We buy equipment for a group of public hospitals, whose cleaning teams cannot keep up with disinfecting corridors and operating rooms at night.
We invite tenders for a self-driving robot that fills these spaces with a fine ultrasonic disinfectant mist.

1. Supply 500 a year for four years, at no more than €9,000 each delivered.
2. We expect bids from small sheet-metal equipment makers. Tooling must stay under €200,000 in all, and two people with hand tools must be able to assemble it.
3. Carry 15 litres of water-based disinfectant. Mist output is adjustable, up to at least 2.5 litres an hour, and leaves all round, at least 1.1 m above the floor.
4. Run 2.4 hours on one charge at 24 V and 200 W average. Charge from our 29.2 V, 5 A supplies, by docking unattended or by cord.
5. Fit within 700 x 500 mm in plan and 1,450 mm in height, whichever way its wheels point. Turn on the spot within an 800 mm circle.
6. Weigh no more than 65 kg empty.
7. Travel at 0.7 m/s or more. With a full tank, climb 1:12 ramps and cross 6 mm door strips.
8. See obstacles ahead and on both sides. Read the infrared markers on our ceilings.
9. When the stop is pressed or power fails, halt within 0.3 m on a level floor. One person must still be able to move it with a flat battery.
10. Withstand a 200 N forward push at hand height with its base held.
11. Work at 10 to 35 °C and stand daily wiping, with no cables outside.
12. If the liquid runs out or overfills, misting stops by itself, and no liquid reaches the electrics or the floor.
13. One person can take out the parts that hold liquid for cleaning, with one hand tool.
14. Wearing parts, seals and hoses are stock sizes, so that we can tender for spares.

**Design reasoning**

## What a full robot asks of the floor

I size the drive at the brief's limit: 65 kg plus 15 kg of liquid, or 80 kg.

- **Ramp:** 80 x 9.81 x 0.083 = 65 N, plus 3 % rolling drag of 24 N, gives 89 N.
- **Strip:** a 75 mm castor needs about 0.65 of its load to mount 6 mm.
- **Hand push:** 200 N at the top bar, 540 mm above the deck, gives 108 N m.

## Where wheels, liquid and outlets go

| Choice | Taken | Alternative | Why it loses |
|---|---|---|---|
| Driven axle | Mid-length, four castors | At one end, 205 mm from the middle | The far corner sweeps a circle over 1,000 mm; 800 is allowed |
| Motor | Direct-drive hub motor | In-line gearmotor, about 100 mm long | With a 45 mm wheel it needs 145 mm; battery tray to guard leaves 112 |
| Liquid | Low cabinet and tall pipe | Tank at outlet height | Raises the full robot's centre of mass by 15 x 0.61 / 80 = 0.11 m |
| Tank | Cabinet's upper shell is the tank wall | Separate bottle, 10 mm smaller all round | About 18 mm taller, and another large mould |
| Base cover | Folded steel | Moulded cover | Spends tooling money where the maker's own trade will do |

The base is 530 x 380 mm. The 24 V, 20 Ah battery lies low between the wheels. A rear hoop serves as handle and carries the head.

## Wheels that keep their grip

At the foot of a 1:12 ramp the middle of the 410 mm castor base hangs about 8.5 mm above the floor. Each drive wheel therefore slides 10 mm up and 10 mm down on two 12 mm rods.

Two springs press each wheel down. At mid-travel each is 17 mm short at 3.5 N/mm, so a wheel gets 119 N. With about 4 kg of wheel and carrier a side, the pair stands on some 310 N. At a friction of 0.6 that passes 186 N.

| Per wheel | Needed | Available |
|---|---|---|
| Torque on the ramp | 89 x 0.08 / 2 = 3.6 N m | 4.5 rated, 12 peak |
| Speed at 0.8 m/s | 95 rpm | 180 rpm |
| Load on a ball bush, wheel 10 mm up | (155 + 70) x 55.5 / 37 / 2 = 169 N | 410 N |

The bushes are there because the tyre stands 55.5 mm outboard of the rods and tilts the carrier.

## Stopping without power

A relay shorts the motor windings whenever its coil is dead. Stop button, blown main fuse and flat battery all have that effect. I estimate 425 N of braking per m/s. Tyre grip caps it at first, so 80 kg stops from 0.8 m/s in about 0.18 m.

The short runs through a momentary button under the head. While it is held the wheels roll freely, even with no battery. Friction brakes would hold on a slope, but they add cost and width at both wheels. I left them out, so the robot must be parked on the level. One that stops on a ramp creeps into people, so a safe stop there is missed: both wheels need spring-applied brakes of at least 65 x 0.08 / 2 = 2.6 N m, with one hand release at the hoop that frees both without power, only while it is held. Where brakes and release fit, and what the coils draw, has to be worked out.

## Making mist, keeping liquid in

Six 20 mm discs lie under about 42 mm of liquid in a basin. A float valve keeps that level. A normally closed solenoid valve upstream opens only while misting.

The blower draws cabinet air over the oscillators' heat sink and sends it across the basin, up through the tank's riser and into a 75 mm pipe. Four 22 mm bores give 1,520 mm² at the outlets. The air duct ends 41 mm above the liquid, under a cowl that sheds drops back into the basin.

A standpipe 20 mm above the liquid leads any overflow to a 300 ml bottle under the chassis. Its switch opens at 100 ml and drops the mist relay without the computer. A reed switch stops the discs when the basin runs dry.

## Hoop, head and sensors

The hoop is 25 x 40 x 2 mm tube, with 25 x 25 mm rails at its foot. With two legs taking the whole push above their gussets, 200 x 465 / 2 / 1,944 = 24 MPa. The 1.5 mm deck is weaker, so three screws a side, gussets and tray share the moment.

The lidar sits in a slot with V-shaped back walls and sees about 260°. A depth camera looks out low in front. The ceiling camera stands on the head, beside the stop button.

## Pieces and how they are made

At 500 a year I mould only what must hold liquid or take a rounded shape: eight moulds.

| Pieces | Material | Process | What it asks of the shape |
|---|---|---|---|
| Chassis | S235, 6 mm | Laser, tapping | Threads tapped in the plate |
| Shell, head, wheel houses, lead cover | DC01, 1.5 mm; deck S235; head's floor 3 mm | Laser, folding, welding | Reliefs at bends |
| Tray, guards | DC01, 2 mm | Laser, folding | Flanges for stiffness |
| Hoop | S235 | Sawn tube, plate corners, welding | Square cuts |
| Hubs, covers | Aluminium 6061 | Turning | Hub seats bored in one chucking |
| Axles | C45 | Turning, milling | Flats for clamp and stator |
| Carriers | Aluminium 6061 | Milling | Bush bores reamed through |
| Cabinet, tank, top panel | ABS | Moulding | Draft, even walls |
| Basin, cowl | PP | Moulding | 1° draft, rounded roots |
| Pipe, outlets | PVC | Sawn stock pipe | Plain ends |
| Outlet hub | PVC | Moulding, drilling | No slides |
| Heat sink | Aluminium 6063 | Sawn extrusion | Constant section |

Frameless motors, driver, computer, sensors, valves, castors, 6002 bearings and 8 x 12 mm hose are bought.

## Leads and hoses

Motor leads leave through the hollow axles and rise through grommets with slack. Under the chassis a folded cover encloses them, with slots in which the axles' ends move 10 mm up and down. Head leads run inside the hoop's middle post, through 15 x 30 mm slots that pass their plugs. The atomizer lead crosses the deck in a gland. The basin's leads, feed hose and overflow hose have loops, and its drain hose feeds in through the back wall, so it lifts out before they are unplugged.

## Building and cleaning

1. Weld and coat frame, shell, hoop and head.
2. Bolt the sprung drive modules on from below, then the castors and the lead cover.
3. Fit battery, power parts and the loaded shelf; lower the shell over them.
4. Mount the cabinet on its tray, then basin and tank.
5. Add hoop, head, rear hatch and pipe.

For cleaning, pull the pipe, undo two screws at the tank's back, raise the back and unhook the front. The tank's valve closes as it leaves its socket. Fuses, control board and battery come out through the hatch.

## Check against the brief

| Need | Verdict |
|---|---|
| Price, tooling | Not costed. Folded steel, eight moulds and stock PVC pipe serve it, but €200,000 leaves only €25,000 a mould; quotes for moulds and parts are needed before release |
| Hand-tool assembly | Met for final assembly, save the motors: screws, clips, adhesive and solder. Magnets seize the stator as it enters them, so a hand-worked guide has to be designed. Clinch nuts and wheel bearings need a press, so the sheet and turning shops press them in before the pieces reach assembly |
| 15 litres | Met: about 112,000 mm² x 135 mm |
| 2.5 litres an hour | To be tested; about 3 expected, set by a knob on the cabinet |
| Mist above 1.1 m, all round | Met: four mouths at about 1.28 m |
| 2.4 hours | Missed once the pack ages or brakes are fitted: 480 Wh / 200 W = 2.4 h, with no reserve for ageing or the brakes' coils, so the pack must grow. It has room only upward, so shelf and deck must rise with it; how far has to be worked out from the coils' draw and the ageing to allow for, then tested |
| Charging | Dock contacts and socket fitted, each with its own diode; unattended docking to be tested |
| Size | Met as modelled: about 607 x 436 x 1,296 mm of 700 x 500 x 1,450 allowed, castors swung out; to be checked again with brakes, rollers and the taller pack |
| Turning circle | Met as modelled: about 704 mm, set by the head's rear corners; the anti-tip rollers may widen it |
| 65 kg | Design figure 50 kg; adding up the parts gives nearer 58, before brakes, rollers and a larger pack. To be weighed |
| Speed, ramp | Met by calculation: 0.8 m/s, 3.6 N m a wheel. At the ramp's foot, with the wheels 8.5 mm down, grip is still about 115 N against 89. That takes a friction of 0.6, so ramps damp from the mist are to be tested |
| 6 mm strip | Met by calculation on the move: at 0.3 m/s the full robot carries 80 x 0.3² / 2 = 3.6 J, and lifting its rear castors takes 200 / 0.65 x 0.006 = 1.8 J. Missed from a standstill: they need about 200 N against 186 N of grip, so the controller makes it creep back and take a run-up; to be tested |
| Obstacles, ceiling markers | Sensors fitted; to be tested |
| Stop in 0.3 m | About 0.18 m; to be tested |
| Moving it when flat | Met on the level while the release is held, against 24 N of drag; once brakes are fitted, they must be freed by hand too |
| 200 N push | To be tested: I estimate 160 MPa in the deck. DC01 yields at typically 200, but at 140 at its weakest, so the deck is of S235, at 235 or more |
| 35 °C, wiping | Heat to be tested: a 70 °C thermostat stops the mist. Wiping isn't shown: some disinfectants crack ABS and acrylic, so the buyer must name those used, and plastics and paint be tried in them. Cables lie inside; the motor leads, which cross under the chassis, have a cover of their own there |
| Dry and overfill cut-off | Provided; to be tested, as is whether electrics and floor stay dry |
| Cleaning with one tool | Met for pipe and tank with a hex key, and for the catch bottle by hand: unscrewed and set on the floor, it clears its switch by 4 mm. To be tested for the basin: plain spring hose clips may need pliers, so its clips have finger tabs and open by hand |
| Stock spares | Met for castors, bearings and hoses; O-ring and tyre sizes to be confirmed, or their seats changed to stock ones. Gaskets cut to shape would not be stock, so both foam gaskets are lengths of stock strip; their joints and the basin's bent corners are to be tested for leaks |

Two weaknesses come with the layout. On a 1:12 ramp the shorted motors let a full robot creep at about 0.1 m/s. With its rear castors blocked, a backward pull of an estimated 60 to 85 N on the hoop tips it, so staff must never pull it over sills. A push isn't safe there either: with the front castors blocked, about 58 x 9.81 x 0.22 / 0.91 = 138 N tips it forward. Safe pulling is missed until anti-tip rollers stand out behind the rear castors; their reach has to be worked out for such a pull, within the 800 mm circle and clear of the dock. For pushing, front rollers or a lower handhold have to be worked out too.

The model that follows has no brakes with their hand release, no larger pack, no anti-tip rollers and no remedy for tipping under a push. I won't release it before all of them are made.

design.py (build123d, millimetres) builds the pieces and their assembly, and ends with product, the parts list, where each made piece names the folder of its shop programs. Its other words: bodies: what moves as one, the first standing still; joins: how the copies of a body hold; joints: a tree, each at 0 in the pose drawn; stops: copies that meet at the end of a range; rolls: how it runs on the floor; springs: their two ends; cables: drawn only; order: each copy with the way it comes from, and how far; show: about six seconds of the product at work; along: threaded on before the wire is fixed; carries: the load of its use; yearly: how many are made in a year; spec: the ratings, loads, sizes and flows of such a product; drives: what moves each axis; tools: tool points with their payload. Part 1 of 5:

FILE: design.py
"""Mobile ultrasonic disinfection robot. It drives toward -x; its left side is -y."""

from functools import cache
from math import atan2, cos, degrees, radians, sin, sqrt, tan

from build123d import *


# Sheet gauges; every inside bend radius is one thickness unless named
SKIN = 1.5  # shell, head, battery tray
BRACKET = 2  # tray, guards, shelf, lidar bracket
TUBE_WALL, TUBE_R = 2, 2.5
CLEAR = {3: 3.4, 4: 4.5, 5: 5.5, 6: 6.6}  # clearance holes
CLINCH = {4: (5.4, 7.9), 5: (6.4, 8.7)}  # self-clinching nut: hole, body
PITCH = {3: 0.5, 4: 0.7, 5: 0.8, 6: 1, 8: 1.25}
SUNK_D, STANDOFF_D = {3: 6.72, 4: 8.96}, 4.2  # heads of ISO 10642; clinch standoff M3
RIVET_HOLE, RIVET_HEAD, RIVET_L, RIVET_THREAD = 7, 9, 12.5, 5.5  # countersunk rivet nut M5
WASHER_T, WASHER_GAP = 1.5, 1.2  # sealing washers, free and fitted

# Base shell; heights count from the chassis' top face
CASTOR_H, CHASSIS_T = 110, 6
BASE_Z = CASTOR_H + CHASSIS_T
BASE_L, BASE_W, BASE_H = 530, 380, 255
NOSE, TAIL, SIDE = -BASE_L / 2, BASE_L / 2, BASE_W / 2
CORNER_R, FRONT_HALF = 16, 120
SLOT_Z0, SLOT_Z1, SLOT_END, SLOT_R, SLOT_ANGLE = 102, 155, -25, 3, 35
SLOT_BACK, SLOT_LAP = -137, 7
SLOT_FLAT = SIDE - SKIN - (SLOT_END - SLOT_BACK) / tan(radians(SLOT_ANGLE))
HEM_W, HEM_X0, HEM_X1, RELIEF = 19, -246, 263, 2
SHELL_SCREWS = [(x, s * 177) for s in (-1, 1) for x in (-142, 142, 244)]
NOSE_SCREWS = [(-181, s * 175) for s in (-1, 1)]  # they blank two spare fixing points
WINDOW_W, WINDOW_H, WINDOW_Z = 76, 20, 32
HATCH_HALF, HATCH_H, HATCH_R, HATCH_GAP, HATCH_FOOT, HATCH_FOOT_HALF = 165, 225, 6, 0.5, 24, 145
RIM_IN, RIM_OUT = 17, 11  # the hatch frame, from the edge of the opening
HATCH_SCREWS = [(s * (HATCH_HALF - RIM_IN / 2), z) for s in (-1, 1) for z in (30, 115, 200)]
HATCH_FOOT_SCREWS = [(251, s * 60) for s in (-1, 1)]  # lead the dock's push into the chassis
PANEL_Z, SWITCH_Y, CHARGE_Y, START_Y = 75, -72, 82, 116
SWITCH_CUT, RECEIVER_CUT, BUTTON_HOLE = (30.2, 22.2), (54, 30), 16.2
LOUVRE_L, LOUVRE_W, LOUVRE_Z = 176, 3, 160
DOCK_W, DOCK_H, DOCK_T, DOCK_Z, DOCK_R = 104, 72, 14, -2, 5
DOCK_SCREWS = [(s * 42, 20) for s in (-1, 1)]
CONTACT_W, CONTACT_H, CONTACT_T, CONTACT_R, CONTACT_Y, CONTACT_PLAY = 24, 52, 3, 4, 18, 0.6
CONTACT_PITCH, CONTACT_LEAD_Z, CONTACT_SUNK, LEAD_HOLE, SLEEVE_HOLE = 40, 11, 2, 6, 7

# Chassis and inner frame
CHASSIS_L, CHASSIS_W = 522, 370
POST, POST_X, POST_Y, MEMBER_L, KEY_HOLE = 20, (-80, 200), (45, 75), 170, 8  # the battery slides out between the rear posts
POSTS = [(x, s * y, way) for x, y, way in zip(POST_X, POST_Y, (1, -1)) for s in (-1, 1)]  # place, way to the shelf
POST_H = BASE_H - SKIN - POST
DECK_SCREW_Y = 60
DECK_SCREWS = [(x, s * DECK_SCREW_Y) for x in POST_X for s in (-1, 1)]
WHEEL_BAY, CARRIER_BAY = (85, 108, 168), (72, 65)  # half length, then y
HOUSE_HALF, HOUSE_H = 92, 74  # the wheel houses shut the bays off from the electrics
ANTENNAS = [(-144, s * 62) for s in (-1, 1)]
LEAD_COVER_X, LEAD_COVER_L, LEAD_COVER_HALF, LEAD_COVER_H, LEAD_COVER_FOOT, LEAD_COVER_FOOT_HALF = -49, 138, 65, 54, 20, 34  # under the chassis, round the motor leads
LEAD_COVER_SCREWS = [(a * 79, b * 20) for a in (-1, 1) for b in (-1, 1)]
GROMMETS, GROMMET_HOLE = [(-106, s * 24) for s in (-1, 1)], 16  # the motors' plugs pass the bare holes
OVERFLOW_WAY = (124, 148)  # the overflow hose drops into the base here

# Catch bottle of the overflow; it hangs under the chassis, clear of the castor's swing and higher than the guards
CATCH_AT, CATCH_D, CATCH_H, CATCH_WALL, CATCH_LID_Z, CATCH_EAR = (145, 50), 90, 58, 1.5, -4, 54  # unscrewed and set on the floor, it slides out under its switch
CATCH_INLET, CATCH_SWITCH, CATCH_HOLE = (-11, 24), (11, 24), 11  # hose stub and switch stem stand up through the chassis
CATCH_PORTS = [(CATCH_AT[0] + x, CATCH_AT[1] + y) for x, y in (CATCH_INLET, CATCH_SWITCH)]
CATCH_SCREWS = [(CATCH_AT[0] + s * CATCH_EAR, CATCH_AT[1]) for s in (-1, 1)]
CATCH_HOSE_Z = 2  # the hose's end, above the chassis

# Castors
CASTOR_X, CASTOR_Y, CASTOR_D, CASTOR_W, TRAIL = 205, 150, 75, 26, 30
CASTOR_PLATE, CASTOR_HOLES, CASTOR_T, FORK_T, FORK_W, RACE_D = 60, 45, 2.5, 3, 32, 52  # the M5 screws take 5.5 of thread, and end under the chassis' top
CASTORS = [(-CASTOR_X, -CASTOR_Y, 250), (CASTOR_X, -CASTOR_Y, 130), (-CASTOR_X, CASTOR_Y, 235), (CASTOR_X, CASTOR_Y, 130)]  # place, way the wheel trails
CASTOR_SCREWS = [(x + a * CASTOR_HOLES / 2, y + b * CASTOR_HOLES / 2) for x, y, _ in CASTORS for a in (-1, 1) for b in (-1, 1)]

# Wheel guard
GUARD_L, GUARD_Y, GUARD_Z = 184, 174, 33
GUARD_IN, GUARD_FOOT = 112, 20
GUARD_SCREWS = [(s * 103, y) for s in (-1, 1) for y in (124, 158)]

# Hub motor; z runs outward along the axle from the cover's outer face
WHEEL_D, WHEEL_W, WHEEL_Y, HUB_D = 160, 45, 119, 128
AXLE_Z = WHEEL_D / 2
TYRE_Z0, HUB_Z0, HUB_BORE, HUB_STEP, HUB_FLOOR = 6, 3, 112, 104, 41
MOTOR_Y, HUB_Z1 = WHEEL_Y - TYRE_Z0, TYRE_Z0 + WHEEL_W
BOSS_D, BOSS_H, BEARING_D, BEARING_W, BEARING_LIP = 44, 3, 32, 9, 27  # 6002
BEARING_SEAT = BEARING_D - 0.02  # N7
COVER_D, COVER_BOSS, SPIGOT_H, SPIGOT_BORE = 127, 8.5, 6, 100
COVER_SCREW_R, COVER_SCREWS, COVER_TAP = 60, 6, 9
SEAL_Z, SEAL_CORD, SEAL_GROOVE_D, SEAL_GROOVE_W = 6, 1.5, 109.6, 2
MAGNET_Z0, MAGNET_Z1, MAGNET_BORE, AIR_GAP = 10, 36, 100, 0.5
AXLE_D, AXLE_BORE, AXLE_Z0, AXLE_Z1, AXLE_FLATS = 15, 8, -50, 49.5, 13
GLUE_GAP, END_FLOAT = 0.04, 0.1  # of the stator's seat; of the hub on its axle
SEAT_D, SEAT_FLAT, COLLAR_D, COLLAR_Z0, COLLAR_Z1 = 20, 9, 24, 10, 14
LEAD_SLOT_W, LEAD_SLOT_Z0, LEAD_SLOT_Z1, AXLE_BORE_END = 7, 4, 20, 8
WEB_Z0, WEB_Z1 = 18, 22

# Suspension; the origin is on the axle in the carrier's middle, y outward
CARRIER_Y, CARRIER_L, CARRIER_W, CARRIER_Z0, CARRIER_Z1 = 86, 110, 35, -6, 64
GUIDE_X, GUIDE_D, GUIDE_TAP, BUSH_D, BUSH_L, TRAVEL = 40, 12, 15, 21, 30, 10  # LM12UU ball bushes, which roll under the wheel's tilting moment
BUSH_SEAT, AXLE_SLOT, SEAT_BORE, SEAT_DEEP = BUSH_D + 0.03, 15.1, 27, 3
CLAMP_X, CLAMP_L, CLAMP_W, CLAMP_T, CLAMP_TAP = 16, 52, 30, 8, 16
BUFFER_D, BUFFER_H, BUFFER_STUD = 20, 20, 10
TOWER_T, TOWER_W, TOWER_IN, TOWER_OUT, TOE_X = 5, 38, 62, 95, 30
TOWER_Z, TOE_Z, FLANGE_Z = CARRIER_Z1 + BUFFER_H + TRAVEL, CARRIER_Z0 - TRAVEL, CASTOR_H - TOWER_T - AXLE_Z
TOWER_SCREWS = [(a * 84, b * 10) for a in (-1, 1) for b in (-1, 1)]
SPRING_D, SPRING_WIRE, SPRING_COILS, SPRING_FREE = 26, 2.2, 5, 50  # 3.5 N/mm, 59 N fitted: the wheels grip, and the empty robot stays on all four castors
SPRING_L = TOWER_Z - CARRIER_Z1 + SEAT_DEEP

# Battery, power parts and lidar on the chassis
BATTERY_X, BATTERY_L, BATTERY_W, BATTERY_H = 58, 240, 116, 105
BATTERY_PLAY, BATTERY_RIM, BATTERY_EAR, BATTERY_EAR_HALF = 0.5, 16, 18, 24
BATTERY_SCREWS = [(a * 132, b * 14) for a in (-1, 1) for b in (-1, 1)]
BATTERY_PLUG_X, BATTERY_PLUG_Z, HANDLE_HALF, HANDLE_OUT, HANDLE_Z = 99, 68, 48, 34, 60
STRAP_X, STRAP_W, STRAP_OUT, STRAP_SCREW_Y, STRAP_PLAY = 110, 30, 84, 75, 1
FOAM_T, FOAM_GAP, FOAM_W, FOAM_H, FOAM_Z, BATTERY_STOP_H = 3, 2, 30, 20, 18, 30  # the pad on the stop, free and fitted
STRAP_Z = SKIN + BATTERY_H + STRAP_PLAY
CONVERTER, CONVERTER_H, CONVERTER_EAR, CONVERTER_AT = 74, 32, 43, [(-175, -127), (-175, 127)]
FUSES_AT, FUSES_EAR, FUSES_H = (190, 140), 42, 36
CONTACTOR_AT, CONTACTOR_EAR, CONTACTOR_H = (190, -140), 30, 54
MIST_FUSE_AT, MIST_FUSE_EAR, MIST_FUSE_H = (124, -138), 20, 30
DIODE_AT, DIODE_EAR, DIODE_H = [(150, -100), (150, 100)], 26, 16  # of the dock contacts, of the charge socket
EAR_T = 3.5
POWER_SCREWS = [(x + s * ear, y) for (x, y), ear in [*((p, CONVERTER_EAR) for p in CONVERTER_AT), (FUSES_AT, FUSES_EAR), (CONTACTOR_AT, CONTACTOR_EAR), (MIST_FUSE_AT, MIST_FUSE_EAR),
                                                     *((p, DIODE_EAR) for p in DIODE_AT)] for s in (-1, 1)]
LIDAR_X, LIDAR_Z, LIDAR_D, LIDAR_BASE_H, LIDAR_HEAD_H, LIDAR_HOLE, LIDAR_HOLES = -198, 72, 76, 32, 26, 82, 40
STAND_L, STAND_HALF, STAND_OUT, STAND_FACE, STAND_FACE_HALF = 76, 52, 72, -42, 42
STAND_SCREWS = [(a * 26, b * 63) for a in (-1, 1) for b in (-1, 1)]
CAMERA_W, CAMERA_H, CAMERA_L, CAMERA_SCREW_Y, CAMERA_PORT = 84, 24, 23, 25, 18  # the port passes a moulded USB-C plug

# Electronics shelf
SHELF_Z, SHELF_HALF, SHELF_LIP_HALVES, SHELF_LIP, SHELF_CUT, SHELF_SCREW_Z = 140, 150, (70, 88), 22, 50, 127
SHELF_PLAY = 0.25  # to each welded post; the screws draw the lips over it
DRIVER_AT, DRIVER_SIZE, DRIVER_HOLES = (-8, 0), (97, 150, 31), (70, 120)
COMPUTER_AT, COMPUTER_SIZE, COMPUTER_HOLES = (120, 85), (110, 110, 40), (75, 75)
IMU_AT, IMU_SIZE, IMU_HOLES = (10, 115), (40, 36, 14), 28
RELAY_AT, RELAY_SIZE, RELAY_HOLES = (16, -120), (64, 52, 36), (52, 40)
CONTROL_AT, CONTROL_L, CONTROL_W, CONTROL_HOLES, CONTROL_LIFT = (120, -90), 120, 90, (110, 80), 8
BOARD_T, SOCKET_H = 1.6, 6
DRIVER_SOCKETS = {"supply": ("+x", -10, 16), "can": ("+z", 28, -60), "left": ("+z", -28, -60), "right": ("+z", -8, -60)}  # face, and the place on it
RELAY_SOCKETS = {"left motor": ("-x", 12, 26), "right motor": ("-x", -12, 26), "left": ("+z", -22, 0), "right": ("+z", -4, 0), "coil": ("+z", 20, 0), "release": ("+z", 20, 16)}
COMPUTER_SOCKETS = {"supply": ("+y", -30, 20), "serial": ("-y", -24, 30), "imu": ("-x", 30, 8), "lidar": ("+z", -44, -41), "depth": ("+z", -28, -41), "left": ("+z", -12, -41),
                    "right": ("+z", 4, -41), "screen": ("+x", -30, 25), "ceiling": ("+x", 15, 30), "speaker": ("+x", 35, 30)}
IMU_SOCKETS = {"usb": ("+x", 0, 8)}
CONTROL_PLUGS = {"supply": (42, -20), "coil": (28, -36), "brake": (14, -36), "can": (-50, 18), "host": (-24, 36), "stop": (42, 16), "panel": (14, 36),
                 "mist in": (-50, -26), "mist out": (-26, -36), "catch": (39, -36)}

# Tray
TRAY_X0, TRAY_X1, TRAY_H = -158, 239.5, 24
TRAY_SCREWS, TRAY_PILOT = [(-149, y) for y in (-168, 0, 168)], 5.5
FOOT_SLOT_L = 6  # the slots point to the cabinet's middle, and take its shrinkage and its growth in the warm
GLAND_AT, GLAND_HOLE, TRAY_HOLE = (168, -84), 20.2, 20  # gland M20; the atomizer's plug passes both

# Hoop; heights count from the deck
HOOP_T, HOOP_W, HOOP_H, HOOP_R, RAIL_H = 25, 40, 560, 30, 25
HOOP_X = TAIL - HOOP_T / 2
RAIL_SCREW_YS, RAIL_SLEEVE_D, RAIL_SLEEVE_HOLE, HEAD_BOLT_Y = (80, 105, 130), 10, 10.5, 60  # three screws a side share the hoop's pull on the deck
RAIL_SCREWS = [(0, s * y) for s in (-1, 1) for y in RAIL_SCREW_YS]
WAY_X, WAY, EDGING_T = -1.5, (15, 30, 5), 1.2  # slots at both ends of the middle post pass moulded HDMI and USB plugs
GUSSET_L, GUSSET_H, GUSSET_TOE, GUSSET_T = 97, 90, 24, 3
GUSSET_Z, GUSSET_TOP_Z, GUSSET_X = 11, 75, (-44, -77)

# Head; the origin is on the hoop's top
HEAD_X0, HEAD_TOP, HEAD_W, HEAD_H, HEAD_R = -96, 84, 222, 108, 6
FACE_ANGLE, SCREEN_ANGLE, CHEEK_IN = 16, 30, 2
HEAD_FLOOR_T = 3
HEAD_X1 = HEAD_X0 + HEAD_H * tan(radians(FACE_ANGLE))
HEAD_X2 = HEAD_X1 + HEAD_TOP
HEAD_X3 = HEAD_X2 + HEAD_H * tan(radians(SCREEN_ANGLE))
CHEEK_Y, CHEEK_HEM = HEAD_W / 2 - CHEEK_IN, 20
HEAD_SCREWS = [(x, s * 97) for s in (-1, 1) for x in (-60, 50)]
FACE_W, FACE_H, FACE_T = 210, 100, 1
SCREEN_W, SCREEN_H, SCREEN_T = 200, 112, 2
SCREEN_BODY, SCREEN_HOLES = (165, 100, 14), (140, 50)  # 7 inch module, active area 154 x 86
SCREEN_CLIP, SCREEN_CLIP_L = (63, 84, 97), 66  # toe, web and foot of a bracket, from the screen's middle
SCREEN_SEAL_T, SCREEN_GAP, SCREEN_SEAL_W = 1.5, 1, 4  # foam, free and fitted
SCREEN_BACK = SCREEN_GAP - SCREEN_BODY[2]
SENSOR_X, SENSOR_D, SENSOR_H, SENSOR_BORE = -27, 65, 47, 59
SENSOR_FLOOR, SENSOR_SCREW_R, SENSOR_PORT = 4, 20, 18
SENSOR_SEAL_Z, SENSOR_GROOVE_D = 38, 56.5
STOP_AT = (-17, 76)
RELEASE_AT, RELEASE_D, RELEASE_HOLE, RELEASE_BARREL, RELEASE_BLOCK = (-48, 58), 22, 22.5, 18, (30, 40, 52)  # brake release under the head: 22 mm button, IEC 60947-5-1
SPEAKER_X, SPEAKER_D, SPEAKER_H = -52, 50, 16

# Atomizer cabinet; the origin is on the tray under the pipe
CABINET_X, CABINET_L, CABINET_W = 42, 360, 350
FOOT_H, LOW_SEAM, SEAM, CABINET_H = 11, 45, 149, 368
CHAMFER, BLEND, SHOULDER_R, BILGE_R = 13, 4, 34, 20
WALL, DRAFT, ROOT_R = 3, 1, 0.8
SLOPE = tan(radians(DRAFT))
LAP, LIP_H, LIP_T, NEST_PLAY = 3, 12, 2.5, 0.3
FOOT_D, FEET = 13, [(x, s * 148) for x in (-144, 144, 0) for s in (-1, 1)] + [(0, 0)]
INSERT_D, INSERT_L, PIP_D = 5, 8, 4.5
PILLARS, PILLAR_D, PILLAR_Z, PILLAR_BOSS = [(a * 128, b * 118) for a in (-1, 1) for b in (-1, 1)], 24, 132, 10
NEST_SCREW_Y, NEST_SCREW_Z, NEST_HOLE, NEST_INSERT, NEST_PAD = 100, SEAM + 6, 3.2, 4, 4.2
HOOK_X, HOOK_Y, HOOK_W, HOOK_T, HOOK_NOSE, HOOK_NOSE_H, HOOK_RIB = -164.5, 100, 20, 3, 3.5, 4, 10  # two hooks on the deck hold the tank's front down; x is their throat
STIRRUP_BAR, STIRRUP_SIDE_PLAY, HOOK_PLAY, HOOK_LAND, HOOK_LEAD = 6, 1, 0.6, 2, 1.5
HOOK_Z = SEAM + STIRRUP_BAR + HOOK_PLAY
TANK_TILT = 2.3  # the tank goes on toe first, with its back raised over the lip
LEVEL_Z0, LEVEL_Z1, LEVEL_W = 180, 308, 12  # the window's top is the 15 litre level
LEVEL_T, LEVEL_LEDGE = 1.5, 2
FASCIA_W, FASCIA_Z0, FASCIA_Z1, FASCIA_T = 140, 47, 136, 1
KNOB_Z, KNOB_D, KNOB_H, POT_HOLE = 94, 42, 17, 7.3
KNOB_HUB_Z, KNOB_DEPTH, POT_TAB_X, POT_TAB_HOLE = 6, 15.5, 7.8, 3
VENT_Y0, VENT_PITCH, VENTS, VENT_W, VENT_Z0, VENT_Z1 = -66, 10, 7, 5, 58, 112
PANEL_X0, PANEL_HALF, PANEL_R, PANEL_SKIRT, PANEL_T = -140, 135, 20, 32, 2.5
RIB_PITCH, RIB_W, RIB_DEEP, RIB_BORDER, RIB_MARGIN, RIB_LINE = 12, 3.5, 0.4, 8, 3, 2
ISLAND_D, ISLAND_BORE, RISER_SEAT = 100, 74, 8
FILL_AT, FILL_D, FILL_RIM, NECK_H = (30, 93), 44, 5, 18  # the filler lies flush in the top panel, beyond the pipe

# Tank and basin; the upper shell is the tank's wall and top
PP_WALL, TUB_R = 2.5, 4
TANK_Z0, TANK_SKIRT, BOND_GAP, TANK_FOOT_D, COLLAR_Z, COLLAR_OUT = 170, 8, 0.2, 12, 155, 3
RISER_D, RISER_BORE, RISER_Z, RISER_LEAD, RISER_DRAFT, WAIST_Z = 77.5, 71.7, CABINET_H - WALL, 3, 0.5, 276
BASIN_X, BASIN_L, BASIN_W, BASIN_R, BASIN_Z0, BASIN_FLANGE = 11, 222, 164, 14, 76, 14
BASIN_Z1 = SEAM + PP_WALL
GASKET_T, LIQUID_Z = 5, 115
DISCS, DISC_R, DISC_D, DISC_TILT, HOLDER_D, HOLDER_H, HOLDER_SEAT = 6, 30, 20, 7, 25, 7, 6
RETAINER_D, RETAINER_T, RETAINER_SCREW_R = 88, 4, 35  # each disc lies between two screws
BAFFLE_R, BAFFLE_Z, BAFFLE_GAP, BAFFLE_ROOT, BAFFLE_EDGE = 50, 135, 14, 2.4, 1.2
BLOWER_AT, BLOWER, BLOWER_H, BLOWER_HOLES, DUCT_BORE, DUCT_Z = (80, -41), 60, 25, 50, 54, 156
COWL_D, COWL_T, COWL_Z0, COWL_EAVES, COWL_PEAK, COWL_RIBS, COWL_RIB_T, COWL_PLAY = 74, 1.5, 149, 166, 168, 3, 1.2, 0.2  # 1500 mm2 stay open under it, as in the four outlets
REED_AT, REED_HOLE = (84, 30), 8.2
OVERFLOW_AT, OVERFLOW_Z, OVERFLOW_D, DRAIN_AT = (18, 66), 135, 12, (104, 55)
STUB_D, STUB_BORE, STUB_Z = 9.5, 6.5, 62
HOSE_D, HOSE_BORE, HOSE_BEND, HOSE_Z, HOSE_HOLE = 12, 8, 22, 74, 14
HOSE_GRIP = HOSE_Z - STUB_Z

# Feed: strainer and self-closing valve in the tank > socket on the deck > solenoid valve > hose > float valve in the basin's floor
VALVE_THREAD, VALVE_PITCH, VALVE_HOLE, VALVE_FLATS, VALVE_HEX_H, VALVE_NUT_H = 13, 1.337, 13.5, 22, 3.3, 5  # G1/4
TAP_AT, TAP_BOSS, TAP_Z, STRAINER_Z = (70, 128), 19, 165, 190
NOSE_D, NOSE_Z, NOSE_SEAL_Z, NOSE_GROOVE_D, CUP_BORE, CUP_Z = 11.9, 152, 155, 9, 12.4, 159.5  # the valve's nose ends 3 above the tank's feet
POPPET_Z, POPPET_SEAT, POPPET_BORE, POPPET_LIFT, TAIL_L = 155.5, 166, 5, 2.5, 19
SOLENOID_Z, SOLENOID_L, SOLENOID_TAP, COIL_OUT = 138, 38, 8, 34  # its coil clears basin and wall at whatever angle the thread ends
VALVE_AT, VALVE_Z, VALVE_STUB_Z, VALVE_KEY_T, VALVE_KEY_PLAY = (-74, 56), BASIN_Z0 + PP_WALL + WASHER_GAP, 53, 1.6, 0.1
PIVOT_Y, PIVOT_Z, FLOAT_Y, FLOAT_D, FLOAT_L, FLOAT_Z, FLOAT_DROP = 10, 132, 62, 34, 55, 119, 12

# Drain hose; it stands clipped to the cabinet's back, and reaches past the tail when it is taken down
DRAIN_X, DRAIN_Z0, DRAIN_Z1, HOLDER_Z = 196, 33, 145, 125

# Oscillators; the sink lies under the blower's inlet, the board beside the basin
SINK_AT, SINK_L, SINK_Y0, SINK_Y1, SINK_Z, SINK_T = (30, BLOWER_AT[1]), 160, -49, 38, 23, 4
SINK_HOLES = [(s * 75, y) for s in (-1, 1) for y in (-39, 33)]
FINS, FIN_PITCH, FIN_T, FIN_H, PAD_T, PAD_L, PAD_W = 12, 5, 1.4, 20, 0.5, 134, 20
INTAKE_X, INTAKES, INTAKE_PITCH, INTAKE_L, INTAKE_W = -75, 8, 9, 46, 4
CHANNEL_PITCH, SEAT_Y, LEG_Z, LEG_END, LEG_PITCH = 20, -34, 2.6, -25, 2.54  # TO-220F
SINK_SEATS = [((k - DISCS / 2) * CHANNEL_PITCH, SEAT_Y) for k in range(DISCS + 1)]
THERMOSTAT_AT, TRANSISTORS = SINK_SEATS[DISCS // 2], SINK_SEATS[:DISCS // 2] + SINK_SEATS[DISCS // 2 + 1:]
OSCILLATOR_AT, OSCILLATOR_L, OSCILLATOR_W, OSCILLATOR_HOLES = (8, -127), 208, 70, (198, 44)
OSCILLATOR_Z = SINK_Z + SINK_T + PAD_T + LEG_Z - BOARD_T
CHANNEL_PLUG_Y = -8
CHANNELS = [(SINK_AT[0] + x - OSCILLATOR_AT[0], CHANNEL_PLUG_Y) for x, _ in TRANSISTORS]
OSCILLATOR_PLUGS = {"supply": (82, -26), "blower": (-85, 27), "feed": (-73, 27), "level": (-61, 27), "knob": (-84, -26)}  # no two of these plugs are alike, and none is like a disc's

# Mist pipe
PIPE_D, PIPE_WALL, SOCKET_PLAY = 75, 2.3, 0.3  # PVC pipe 75 x 2.3
FLARE_D, FLARE_TOP_D, FLARE_H, FLARE_RIM, FLARE_R = 120, 85, 24, 5, 4
FLARE_FLOOR, SPIGOT_D, SPIGOT_L, FLARE_BORE = 4, 71.4, 90, 62  # the spigot tapers with the riser, with 0.3 of play
RING_Z, RING_CORD, RING_GROOVE_D, RING_GROOVE_W = -16, 2, 68, 2.65  # squeezed 12 %, so that one hand pulls the pipe
CROWN_Z, CROWN_D, CROWN_H, CROWN_SOCKET, CROWN_TURN = 821, 82, 52, 12, 63
PIPE_L = CROWN_Z + CROWN_SOCKET - CABINET_H - FLARE_FLOOR
OUTLETS, OUTLET_D, OUTLET_WALL, OUTLET_L, OUTLET_RISE, OUTLET_Z = 4, 25, 1.5, 135, 16, 30  # PVC pipe 25 x 1.5
NOZZLE_D, NOZZLE_L, NOZZLE_SEAT, NOZZLE_ROOT = 30, 22, 4, -9

# Frames of the assemblies
BASE = Pos(0, 0, BASE_Z)
DECK = Pos(0, 0, BASE_Z + BASE_H)
HOOP = Pos(HOOP_X, 0, BASE_Z + BASE_H)
HEAD = HOOP * Pos(0, 0, HOOP_H)
CABINET = DECK * Pos(CABINET_X, 0, TRAY_H)
SIDES = [Rot(0, 0, 180), Rot(0, 0, 0)]  # left, right
DRIVES = [turn * Pos(0, CARRIER_Y, AXLE_Z) for turn in SIDES]
WHEELS = [turn * Pos(0, MOTOR_Y, AXLE_Z) * Rot(-90, 0, 0) for turn in SIDES]
FLIP = Rot(180, 0, 0)
UP = (Align.CENTER, Align.CENTER, Align.MIN)
CUT = Mode.SUBTRACT


def grid(size, at=(0, 0)):
    """The four corners of a hole pattern."""
    a, b = size if isinstance(size, tuple) else (size, size)
    return [(at[0] + i * a / 2, at[1] + j * b / 2) for i in (-1, 1) for j in (-1, 1)]


def ring_of(radius, count, start=0):
    return [(radius * cos(radians(start + 360 * k / count)), radius * sin(radians(start + 360 * k / count))) for k in range(count)]


def block(x, y, z, mode=Mode.ADD):
    """A box between the limits x, y and z."""
    with Locations((sum(x) / 2, sum(y) / 2, sum(z) / 2)):
        Box(abs(x[1] - x[0]), abs(y[1] - y[0]), abs(z[1] - z[0]), mode=mode)


def rods(places, d, z0, z1, mode=Mode.ADD, draft=0):
    """Upright cylinders; with draft they narrow from z0 toward z1."""
    far = d / 2 - abs(z1 - z0) * tan(radians(draft))
    with Locations(*[(x, y, min(z0, z1)) for x, y in places]):
        if draft:
            Cone(*((d / 2, far) if z1 > z0 else (far, d / 2)), abs(z1 - z0), align=UP, mode=mode)
        else:
            Cylinder(d / 2, abs(z1 - z0), align=UP, mode=mode)


def holes(places, d, z0, z1, draft=0):
    rods(places, d, z0, z1, CUT, draft)


def cross(at, along, d, length, mode=CUT):
    """A hole, or a pin, from a point along any direction."""
    with Locations(Plane(at, z_dir=along)):
        Cylinder(d / 2, length, align=UP, mode=mode)


def drilled(at, along, d, depth):
    """A blind hole with the drill's point."""
    cross(at, along, d, depth)
    with Locations(Plane(at, z_dir=along).offset(depth)):
        Cone(d / 2, 0, 0.3 * d, align=UP, mode=CUT)


def outline(plane, points):
    """A polygon; a third number rounds that corner."""
    with BuildSketch(plane) as sketch:
        Polygon(*[p[:2] for p in points], align=None)
        for x, y, radius in [p for p in points if len(p) > 2]:
            fillet(sketch.vertices().sort_by_distance((x, y, 0))[0], radius)
    return sketch.sketch


def folded(plane, points, t, r=None):
    """The section of a sheet bent at each point of a path, with the metal on the path's left."""
    r = r or t
    path = [Vector(*p) for p in points]
    ways = [(b - a).normalized() for a, b in zip(path, path[1:])]
    near, far = [], []
    for p, a, b in zip(path, ways[:1] + ways, ways + ways[-1:]):
        q = p + Vector(-a.Y - b.Y, a.X + b.X) * (t / (1 + a.dot(b)))
        turn = a.cross(b).Z
        radii = [(), ()] if abs(turn) < 1e-9 else [(r + t,), (r,)] if turn > 0 else [(r,), (r + t,)]
        near.append((p.X, p.Y, *radii[0]))
        far.append((q.X, q.Y, *radii[1]))
    return outline(plane, near + far[::-1])


def span(section, way, start, end, mode=Mode.ADD):
    """Extrudes a section that is drawn through the origin, from start to end along an axis."""
    extrude(Pos(way.direction * start) * section, amount=end - start, dir=way.direction, mode=mode)


def turned(points, mode=Mode.ADD):
    """Revolves a profile of (diameter, z) about z."""
    revolve(outline(Plane.XZ, [(p[0] / 2, *p[1:]) for p in points]), Axis.Z, mode=mode)


def groove(d, z, width):
    turned([(d, z - width / 2), (2 * d, z - width / 2), (2 * d, z + width / 2), (d, z + width / 2)], CUT)


def rounded(length, width, radius, z=0, at=(0, 0)):
    with BuildSketch(Plane.XY.offset(z)) as sketch:
        with Locations(at):
            RectangleRounded(length, width, radius)
    return sketch.sketch


def box_tube(a, b, length):
    with BuildSketch() as sketch:
        RectangleRounded(a, b, TUBE_R)
        RectangleRounded(a - 2 * TUBE_WALL, b - 2 * TUBE_WALL, TUBE_R - TUBE_WALL, mode=CUT)
    extrude(sketch.sketch, amount=length, dir=(0, 0, 1))


AXIS = [(0, 0)]

# ---------------------------------------------------------------- chassis and frame

CHASSIS_TAPS = {
    6: [(x, s * CARRIER_Y + y) for s in (-1, 1) for x, y in TOWER_SCREWS],
    5: CASTOR_SCREWS + [(x, s * y) for s in (-1, 1) for x, y in GUARD_SCREWS] + [(BATTERY_X + x, y) for x, y in BATTERY_SCREWS] + [(STRAP_X, s * STRAP_SCREW_Y) for s in (-1, 1)],
    4: POWER_SCREWS + CATCH_SCREWS + [(LIDAR_X + x, y) for x, y in STAND_SCREWS] + [(LEAD_COVER_X + x, y) for x, y in LEAD_COVER_SCREWS],
}


def make_chassis():
    (long, y0, y1), (short, y2) = WHEEL_BAY, CARRIER_BAY
    with BuildPart() as chassis:
        extrude(rounded(CHASSIS_L, CHASSIS_W, CORNER_R), amount=-CHASSIS_T)
        for s in (-1, 1):  # bays for wheel and carrier
            half = [(short, y2, 3), (short, y0, 3), (long, y0, 3), (long, y1, 3)]
            bay = [(s * x, s * y, r) for x, y, r in half] + [(-s * x, s * y, r) for x, y, r in half[::-1]]
            span(outline(Plane.XY, bay), Axis.Z, -CHASSIS_T, 0, CUT)
        holes(SHELL_SCREWS + HATCH_FOOT_SCREWS, CLEAR[5], -CHASSIS_T, 0)
        holes(GROMMETS, GROMMET_HOLE, -CHASSIS_T, 0)
        holes(CATCH_PORTS, CATCH_HOLE, -CHASSIS_T, 0)
        holes(ANTENNAS, BUTTON_HOLE, -CHASSIS_T, 0)
        for size, places in CHASSIS_TAPS.items():
            holes(places, size, -CHASSIS_T, 0)
    return chassis.part


def make_wheel_house():  # the right-hand one; its corners and its foot are welded tight
    bend, y0, y1 = 2 * SKIN, CARRIER_BAY[1] - SKIN, WHEEL_BAY[2] + SKIN
    with BuildPart() as house:
        span(folded(Plane.XZ, [(HOUSE_HALF, 0), (HOUSE_HALF, HOUSE_H), (-HOUSE_HALF, HOUSE_H), (-HOUSE_HALF, 0)], SKIN), Axis.Y, y0 + bend, y1 - bend)
        span(folded(Plane.YZ, [(y1, 0), (y1, HOUSE_H), (y0, HOUSE_H), (y0, 0)], SKIN), Axis.X, bend - HOUSE_HALF, HOUSE_HALF - bend)
        for wall in ((y0, y0 + SKIN), (y1 - SKIN, y1)):  # the long walls close the corners
            block((-HOUSE_HALF, HOUSE_HALF), wall, (0, HOUSE_H - bend))
    return house.part


def rivet_seat(at, along):
    """A countersunk hole in a tube's wall, for a rivet nut."""
    cross(at, along, RIVET_HOLE, TUBE_WALL)
    with Locations(Plane(at, z_dir=along)):
        Cone(RIVET_HEAD / 2, RIVET_HOLE / 2, (RIVET_HEAD - RIVET_HOLE) / 2, align=UP, mode=CUT)


def make_post():
    with BuildPart() as post:
        box_tube(POST, POST, POST_H)
        cross((-POST / 2, 0, SHELF_SCREW_Z), (1, 0, 0), CLEAR[4], POST)
        cross((-POST / 2, 0, SHELF_SCREW_Z), (1, 0, 0), KEY_HOLE, TUBE_WALL)  # the screw's head bears on the far wall
    return post.part


def make_cross_member():  # lies with its +y face up
    with BuildPart() as member:
        box_tube(POST, POST, MEMBER_L)
        for s in (-1, 1):
            rivet_seat((0, POST / 2, MEMBER_L / 2 + s * DECK_SCREW_Y), (0, -1, 0))
    return member.part


# ---------------------------------------------------------------- base shell


@cache
def make_right_side():
    bend, start = 2 * SKIN, NOSE + CORNER_R
    edge = [(start, 0), (HEM_X0 - RELIEF, 0), (HEM_X0 - RELIEF, bend + 1), (HEM_X0, bend + 1), (HEM_X0, bend), (TAIL, bend), (TAIL, BASE_H, bend), (NOSE, BASE_H, bend),
            (NOSE, SLOT_Z1), (SLOT_END, SLOT_Z1, SLOT_R), (SLOT_END, SLOT_Z0, SLOT_R), (start, SLOT_Z0)]
    with BuildPart() as side:
        span(outline(Plane.XZ, edge), Axis.Y, SIDE - SKIN, SIDE)
        span(folded(Plane.XY, [(start + 0.5, SIDE), (NOSE, SIDE), (NOSE, FRONT_HALF)], SKIN, CORNER_R - SKIN), Axis.Z, 0, SLOT_Z0)  # round lower corner
        span(folded(Plane.YZ, [(SIDE - HEM_W, 0), (SIDE, 0), (SIDE, 2 * bend)], SKIN), Axis.X, HEM_X0, HEM_X1)  # stands on the chassis
        holes([p for p in SHELL_SCREWS if p[1] > 0], CLINCH[4][0], 0, SKIN)
    return side.part


def make_left_side():
    with BuildPart() as side:
        add(make_right_side())
        mirror(about=Plane.XZ, mode=Mode.REPLACE)
    return side.part


def make_front_panel():
    with BuildPart() as panel:
        with BuildSketch(Plane.YZ):
            Rectangle(2 * FRONT_HALF, SLOT_Z0, align=(Align.CENTER, Align.MIN))
            with Locations((0, WINDOW_Z)):
                RectangleRounded(WINDOW_W, WINDOW_H, 5, mode=CUT)
        extrude(amount=SKIN)
    return panel.part


def hatch_edge(grow, z0=0):
    """The rear opening's outline, from its lower right corner over the top."""
    y, z, r = HATCH_HALF + grow, HATCH_H + grow, max(HATCH_R + grow, 3)
    return [(y, z0), (y, z, r), (-y, z, r), (-y, z0)]


def make_deck():
    """Upper front, deck and the rear wall round the hatch, in one sheet."""
    top = (BASE_H - SKIN, BASE_H)
    with BuildPart() as deck:
        span(folded(Plane.XZ, [(TAIL, 0), (TAIL, BASE_H), (NOSE, BASE_H), (NOSE, SLOT_Z1)], SKIN), Axis.Y, SKIN - SIDE, SIDE - SKIN)
        holes(NOSE_SCREWS + TRAY_SCREWS, CLINCH[4][0], *top)
        holes([(HOOP_X + x, y) for x, y in RAIL_SCREWS], CLINCH[5][0], *top)
        holes(DECK_SCREWS, CLEAR[5], *top)
        holes([GLAND_AT], GLAND_HOLE, *top)
        holes([OVERFLOW_WAY], GROMMET_HOLE, *top)
        extrude(rounded(*WAY, BASE_H, (HOOP_X + WAY_X, 0)), amount=-SKIN, mode=CUT)
        span(outline(Plane.YZ, hatch_edge(0)), Axis.X, TAIL - SKIN, TAIL, CUT)
    return deck.part


def make_hatch_frame():  # z = 0 is its inner face
    foot = 2 * SKIN
    with BuildPart() as frame:
        span(outline(Plane.XY, hatch_edge(RIM_OUT, foot) + hatch_edge(-RIM_IN, foot)[::-1]), Axis.Z, 0, SKIN)
        holes(HATCH_SCREWS, CLINCH[4][0], 0, SKIN)
    return frame.part


def make_rear_panel():
    """The hatch to fuses, battery and boards; it lies flush in the rear wall."""
    bend, half = 2 * SKIN, HATCH_FOOT_HALF
    relief = [(half, bend), (half, bend + 1), (half + RELIEF, bend + 1), (half + RELIEF, 0)]
    with BuildPart() as panel:
        span(outline(Plane.YZ, relief + hatch_edge(-HATCH_GAP) + [(-y, z) for y, z in relief[::-1]]), Axis.X, TAIL - SKIN, TAIL)
        span(folded(Plane.XZ, [(TAIL - HATCH_FOOT, 0), (TAIL, 0), (TAIL, 2 * bend)], SKIN), Axis.Y, -half, half)
        holes(HATCH_FOOT_SCREWS, CLINCH[4][0], 0, SKIN)
        with BuildSketch(Plane.YZ.offset(TAIL)):
            with Locations((SWITCH_Y, PANEL_Z)):
                Rectangle(*SWITCH_CUT)
            with Locations((0, PANEL_Z)):
                Rectangle(*RECEIVER_CUT)
            with Locations((CHARGE_Y, PANEL_Z), (START_Y, PANEL_Z)):
                Circle(BUTTON_HOLE / 2)
            with Locations((0, LOUVRE_Z)):
                SlotOverall(LOUVRE_L, LOUVRE_W)
            with Locations(*DOCK_SCREWS):
                Circle(CLEAR[4] / 2)
            with Locations(*HATCH_SCREWS):
                Circle(CLEAR[5] / 2)
            with Locations(*CONTACT_LEADS):
                Circle(SLEEVE_HOLE / 2)
        extrude(amount=-SKIN, mode=CUT)
    return panel.part


def liner_edge(corner):
    """Outline of the lidar slot's floor and roof."""
    half = [(NOSE + SKIN, SIDE - SKIN, *corner), (SLOT_END + SLOT_LAP, SIDE - SKIN), (SLOT_BACK + SLOT_LAP, SLOT_FLAT)]
    return outline(Plane.XY, half + [(p[0], -p[1], *p[2:]) for p in half[::-1]])


def make_slot_floor():
    with BuildPart() as floor:
        span(liner_edge([CORNER_R - SKIN]), Axis.Z, 0, SKIN)
        holes([(LIDAR_X, 0)], LIDAR_HOLE, 0, SKIN)
    return floor.part


def make_slot_roof():
    with BuildPart() as roof:
        span(liner_edge([]), Axis.Z, 0, SKIN)
    return roof.part


def make_slot_wall():
    path = [(SLOT_END, SIDE - SKIN), (SLOT_BACK, SLOT_FLAT), (SLOT_BACK, -SLOT_FLAT), (SLOT_END, SKIN - SIDE)]
    with BuildPart() as wall:
        span(folded(Plane.XY, path, SKIN), Axis.Z, 0, SLOT_Z1 - SLOT_Z0)
    return wall.part


def make_tray():
    t, bend = BRACKET, 2 * BRACKET
    with BuildPart() as tray:
        span(folded(Plane.XZ, [(TRAY_X1, 0), (TRAY_X1, TRAY_H), (TRAY_X0, TRAY_H), (TRAY_X0, 0)], t), Axis.Y, bend - SIDE, SIDE - bend)
        span(folded(Plane.YZ, [(SIDE, 0), (SIDE, TRAY_H), (-SIDE, TRAY_H), (-SIDE, 0)], t), Axis.X, TRAY_X0 + bend, TRAY_X1 - bend)
        for s in (-1, 1):  # the side flanges close the corners
            block((TRAY_X0, TRAY_X1), (s * (SIDE - t), s * SIDE), (0, TRAY_H - bend))
            for x in GUSSET_X:
                cross((HOOP_X + x, s * SIDE, GUSSET_Z), (0, -s, 0), CLINCH[5][0], t)
        with BuildSketch(Plane.XY.offset(TRAY_H)):  # for the screws of the cabinet's feet
            for x, y in FEET[:4]:
                with Locations((CABINET_X + x, y)):
                    SlotOverall(FOOT_SLOT_L, CLEAR[4], rotation=degrees(atan2(y, x)))
        extrude(amount=-t, mode=CUT)
        holes([GLAND_AT, OVERFLOW_WAY], TRAY_HOLE, TRAY_H - t, TRAY_H)
        with Locations(*[(x, y, TRAY_H) for x, y in TRAY_SCREWS]):
            CounterSinkHole(TRAY_PILOT / 2, SUNK_D[4] / 2, 2 * t, 90)
    return tray.part


def make_guard():
    """Right-hand wheel guard; z = 0 is the chassis' underside."""
    t, bend, half, low = BRACKET, 2 * BRACKET, GUARD_L / 2, GUARD_Z - CASTOR_H
    with BuildPart() as guard:
        span(folded(Plane.XY, [(half, GUARD_IN), (half, GUARD_Y), (-half, GUARD_Y), (-half, GUARD_IN)], t), Axis.Z, low, -bend)
        foot = folded(Plane.XZ, [(half + GUARD_FOOT, 0), (half - t, 0), (half - t, -2 * bend)], t)
        for section in (foot, foot.mirror(Plane.YZ)):
            span(section, Axis.Y, GUARD_IN, GUARD_Y - bend - RELIEF)
        holes(GUARD_SCREWS, CLEAR[5], -t, 0)
    return guard.part


def make_lead_cover():
    """Encloses the motor leads between the drives; z = 0 is the chassis' underside."""
    t, bend, half, y, low = SKIN, 2 * SKIN, LEAD_COVER_L / 2, LEAD_COVER_HALF, -LEAD_COVER_H
    slot = AXLE_D / 2 + 1
    with BuildPart() as cover:
        span(folded(Plane.XZ, [(-half, -bend), (-half, low), (half, low), (half, -bend)], t), Axis.Y, bend - y, y - bend)
        span(folded(Plane.YZ, [(-y, -bend), (-y, low), (y, low), (y, -bend)], t), Axis.X, bend - half, half - bend)
        for s in (-1, 1):  # the side walls close the corners
            block((-half, half), (s * (y - t), s * y), (low + bend, -bend))
        foot = folded(Plane.XZ, [(half + LEAD_COVER_FOOT, 0), (half - t, 0), (half - t, -2 * bend)], t)
        for section in (foot, foot.mirror(Plane.YZ)):
            span(section, Axis.Y, -LEAD_COVER_FOOT_HALF, LEAD_COVER_FOOT_HALF)
        block((-LEAD_COVER_X - slot, -LEAD_COVER_X + slot), (-2 * y, 2 * y), (AXLE_Z - CASTOR_H - TRAVEL - slot, 0), CUT)  # the axles' ends travel here
        holes(LEAD_COVER_SCREWS, CLEAR[4], -t, 0)
    return cover.part


CONTACT_SCREWS = grid((2 * CONTACT_Y, CONTACT_PITCH), (0, DOCK_Z))
CONTACT_LEADS = [(s * CONTACT_Y, CONTACT_LEAD_Z) for s in (-1, 1)]


def make_dock_block():
    """Insulator of the charging contacts; z points to the rear, y up."""
    with BuildPart() as dock:
        extrude(rounded(DOCK_W, DOCK_H, DOCK_R, at=(0, DOCK_Z)), amount=DOCK_T)
        for s in (-1, 1):
            extrude(rounded(CONTACT_W + CONTACT_PLAY, CONTACT_H + CONTACT_PLAY, CONTACT_R, DOCK_T, (s * CONTACT_Y, DOCK_Z)), amount=-CONTACT_SUNK, mode=CUT)
        holes(CONTACT_SCREWS, 3, 0, DOCK_T)
        holes(CONTACT_LEADS, LEAD_HOLE, 0, DOCK_T)
        holes(DOCK_SCREWS, 4, 0, DOCK_T)
    return dock.part

def make_dock_contact():
    places = [(0, k * CONTACT_PITCH / 2) for k in (-1, 1)]
    with BuildPart() as contact:
        extrude(rounded(CONTACT_W, CONTACT_H, CONTACT_R), amount=CONTACT_T)
        with Locations(*[(x, y, CONTACT_T) for x, y in places]):
            CounterSinkHole(CLEAR[3] / 2, SUNK_D[3] / 2, counter_sink_angle=90)
    return contact.part


# ---------------------------------------------------------------- suspension


def make_tower():
    """Holds the guide rods' tops; z = 0 is the underside of its flanges, which lie under the chassis."""
    high = TOWER_Z - FLANGE_Z
    half = [(-TOWER_OUT, 0), (-TOWER_IN, 0), (-TOWER_IN, high)]
    with BuildPart() as tower:
        span(folded(Plane.XZ, half + [(-x, z) for x, z in half[::-1]], TOWER_T), Axis.Y, -TOWER_W / 2, TOWER_W / 2)
        holes(TOWER_SCREWS, CLEAR[6], 0, TOWER_T)
        holes(GUIDES, CLEAR[6], high, high + TOWER_T)
    return tower.part


def make_guide_foot():
    """Holds a guide rod's lower end, and is the droop stop; z = 0 is the top of its flange."""
    low = TOE_Z - FLANGE_Z
    with BuildPart() as foot:
        span(folded(Plane.XZ, [(TOWER_OUT, 0), (TOWER_IN, 0), (TOWER_IN, low), (TOE_X, low)], TOWER_T), Axis.Y, -TOWER_W / 2, TOWER_W / 2)
        holes(TOWER_SCREWS[2:], CLEAR[6], -TOWER_T, 0)
        holes(GUIDES[1:], CLEAR[6], low - TOWER_T, low)
    return foot.part


GUIDES = [(-GUIDE_X, 0), (GUIDE_X, 0)]
CLAMP_SCREWS = [(-CLAMP_X, 0), (CLAMP_X, 0)]


def make_carrier():
    with BuildPart() as carrier:
        block((-CARRIER_L / 2, CARRIER_L / 2), (-CARRIER_W / 2, CARRIER_W / 2), (CARRIER_Z0, CARRIER_Z1))
        block((-AXLE_SLOT / 2, AXLE_SLOT / 2), (-CARRIER_W, CARRIER_W), (CARRIER_Z0, AXLE_FLATS / 2), CUT)  # takes the axle between its flats
        holes(GUIDES, BUSH_SEAT, CARRIER_Z0, CARRIER_Z1)
        holes(GUIDES, SEAT_BORE, CARRIER_Z1 - SEAT_DEEP, CARRIER_Z1)  # spring seats
        for z, way in ((CARRIER_Z0, 1), (CARRIER_Z1 - SEAT_DEEP, -1)):  # lead-ins for the bushes
            holes(GUIDES, BUSH_D + 1, z, z + way * 0.5, draft=45)
        for x, y in CLAMP_SCREWS:
            cross((x, y, CARRIER_Z0), (0, 0, 1), 6, CLAMP_TAP)
            drilled((x, y, CARRIER_Z0), (0, 0, 1), 6 - PITCH[6], CLAMP_TAP + 4)
        cross((0, 0, CARRIER_Z1), (0, 0, -1), 6, BUFFER_STUD + 2)
        drilled((0, 0, CARRIER_Z1), (0, 0, -1), 6 - PITCH[6], BUFFER_STUD + 6)
    return carrier.part


def make_axle_clamp():
    with BuildPart() as clamp:
        extrude(rounded(CLAMP_L, CLAMP_W, 4), amount=CLAMP_T)
        holes(CLAMP_SCREWS, CLEAR[6], 0, CLAMP_T)
    return clamp.part


def make_spring():
    with BuildPart() as spring:
        rods(AXIS, SPRING_D, 0, SPRING_L)
        holes(AXIS, SPRING_D - 2 * SPRING_WIRE, 0, SPRING_L)
    return spring.part


def make_guide_rod():
    with BuildPart() as rod:
        rods(AXIS, GUIDE_D, TOE_Z, TOWER_Z)
        chamfer(rod.edges().filter_by(GeomType.CIRCLE), 0.5)
        for z, way in ((TOE_Z, 1), (TOWER_Z, -1)):
            cross((0, 0, z), (0, 0, way), 6, GUIDE_TAP)
    return rod.part


def make_ball_bush():  # LM12UU
    with BuildPart() as bush:
        add(make_ring(GUIDE_D + 0.04, BUSH_D, BUSH_L, 0.3, 0.5))
        for z in (4, BUSH_L - 4):
            groove(BUSH_D - 1, z, 1.3)
    return bush.part


def make_buffer():
    with BuildPart() as buffer:
        turned([(0, -BUFFER_STUD), (6, -BUFFER_STUD), (6, 0), (BUFFER_D, 0), (BUFFER_D, BUFFER_H, 4), (0, BUFFER_H)])
    return buffer.part


# ---------------------------------------------------------------- hub motor

FLATS_Z = (CARRIER_Y - MOTOR_Y - CARRIER_W / 2 - 0.2, CARRIER_Y - MOTOR_Y + CARRIER_W / 2 + 0.2)
COVER_HOLES = ring_of(COVER_SCREW_R, COVER_SCREWS)
SEAT_FIT, SHOULDER_Z = SEAT_D - GLUE_GAP, HUB_FLOOR - END_FLOAT
AXLE_PROFILE = [(AXLE_D - 1, AXLE_Z0), (AXLE_D, AXLE_Z0 + 0.5), (AXLE_D, HUB_Z0), (SEAT_D, HUB_Z0), (SEAT_D, COLLAR_Z0), (COLLAR_D, COLLAR_Z0), (COLLAR_D, COLLAR_Z1), (SEAT_FIT, COLLAR_Z1),
                (SEAT_FIT, SHOULDER_Z - 0.5), (SEAT_FIT - 1, SHOULDER_Z), (AXLE_D, SHOULDER_Z), (AXLE_D, AXLE_Z1 - 0.5), (AXLE_D - 1, AXLE_Z1)]
HUB_OUTSIDE = [(HUB_D - 1, HUB_Z0), (HUB_D, HUB_Z0 + 0.5), (HUB_D, HUB_Z1 - 1), (HUB_D - 2, HUB_Z1), (BOSS_D + 2 * BOSS_H, HUB_Z1), (BOSS_D, HUB_Z1 + BOSS_H)]
HUB_INSIDE = [(HUB_BORE + 1, HUB_Z0), (HUB_BORE, HUB_Z0 + 1), (HUB_BORE, MAGNET_Z1), (HUB_STEP, MAGNET_Z1), (HUB_STEP, HUB_FLOOR), (BEARING_D + 1, HUB_FLOOR), (BEARING_SEAT, HUB_FLOOR + 0.5),
              (BEARING_SEAT, HUB_FLOOR + BEARING_W), (BEARING_LIP, HUB_FLOOR + BEARING_W), (BEARING_LIP, HUB_FLOOR + BEARING_W + 1)]
SPIGOT_Z, SPIGOT_FIT = HUB_Z0 + SPIGOT_H, HUB_BORE - 0.06
COVER_BACK = [(BOSS_D - 1, -COVER_BOSS), (BOSS_D, 0.5 - COVER_BOSS), (BOSS_D, 0)]
COVER_SPIGOT = [(SPIGOT_FIT - 1, SPIGOT_Z), (SPIGOT_FIT, SPIGOT_Z - 0.5), (SPIGOT_FIT, HUB_Z0), (COVER_D, HUB_Z0)]
COVER_INSIDE = [(SPIGOT_BORE, SPIGOT_Z), (SPIGOT_BORE, HUB_Z0), (BEARING_D + 1, HUB_Z0), (BEARING_SEAT, HUB_Z0 - 0.5), (BEARING_SEAT, HUB_Z0 - BEARING_W), (BEARING_LIP, HUB_Z0 - BEARING_W), (BEARING_LIP, -COVER_BOSS)]


def make_axle():
    far = COLLAR_D
    with BuildPart() as axle:
        turned([(0, AXLE_Z0), *AXLE_PROFILE, (0, AXLE_Z1)])
        drilled((0, 0, AXLE_Z0), (0, 0, 1), AXLE_BORE, AXLE_BORE_END - AXLE_Z0)
        for s in (-1, 1):  # flats for the clamp
            block((-far, far), (s * AXLE_FLATS / 2, s * far), FLATS_Z, CUT)
        block((-far, far), (SEAT_FLAT - GLUE_GAP, far), (COLLAR_Z1, HUB_FLOOR), CUT)  # keys the stator
        with BuildSketch(Plane.XZ):  # the lead comes out here
            with Locations((0, (LEAD_SLOT_Z0 + LEAD_SLOT_Z1) / 2)):
                SlotOverall(LEAD_SLOT_Z1 - LEAD_SLOT_Z0, LEAD_SLOT_W, rotation=90)
        extrude(amount=far, mode=CUT)
    return axle.part


def make_wheel_hub():
    with BuildPart() as hub:
        turned([*HUB_OUTSIDE, (0, HUB_Z1 + BOSS_H), (0, HUB_INSIDE[-1][1]), *HUB_INSIDE[::-1]])
        for x, y in COVER_HOLES:
            cross((x, y, HUB_Z0), (0, 0, 1), 3, COVER_TAP)
            drilled((x, y, HUB_Z0), (0, 0, 1), 3 - PITCH[3], COVER_TAP + 2)
    return hub.part


def make_hub_cover():
    with BuildPart() as cover:
        turned([*COVER_BACK, (COVER_D, 0), *COVER_SPIGOT[::-1], *COVER_INSIDE])
        groove(SEAL_GROOVE_D, SEAL_Z, SEAL_GROOVE_W)
        holes(COVER_HOLES, CLEAR[3], 0, HUB_Z0)
    return cover.part


def make_tyre():
    with BuildPart() as tyre:
        turned([(HUB_D + 0.1, TYRE_Z0), (WHEEL_D, TYRE_Z0, 8), (WHEEL_D, HUB_Z1, 8), (HUB_D + 0.1, HUB_Z1)])
    return tyre.part
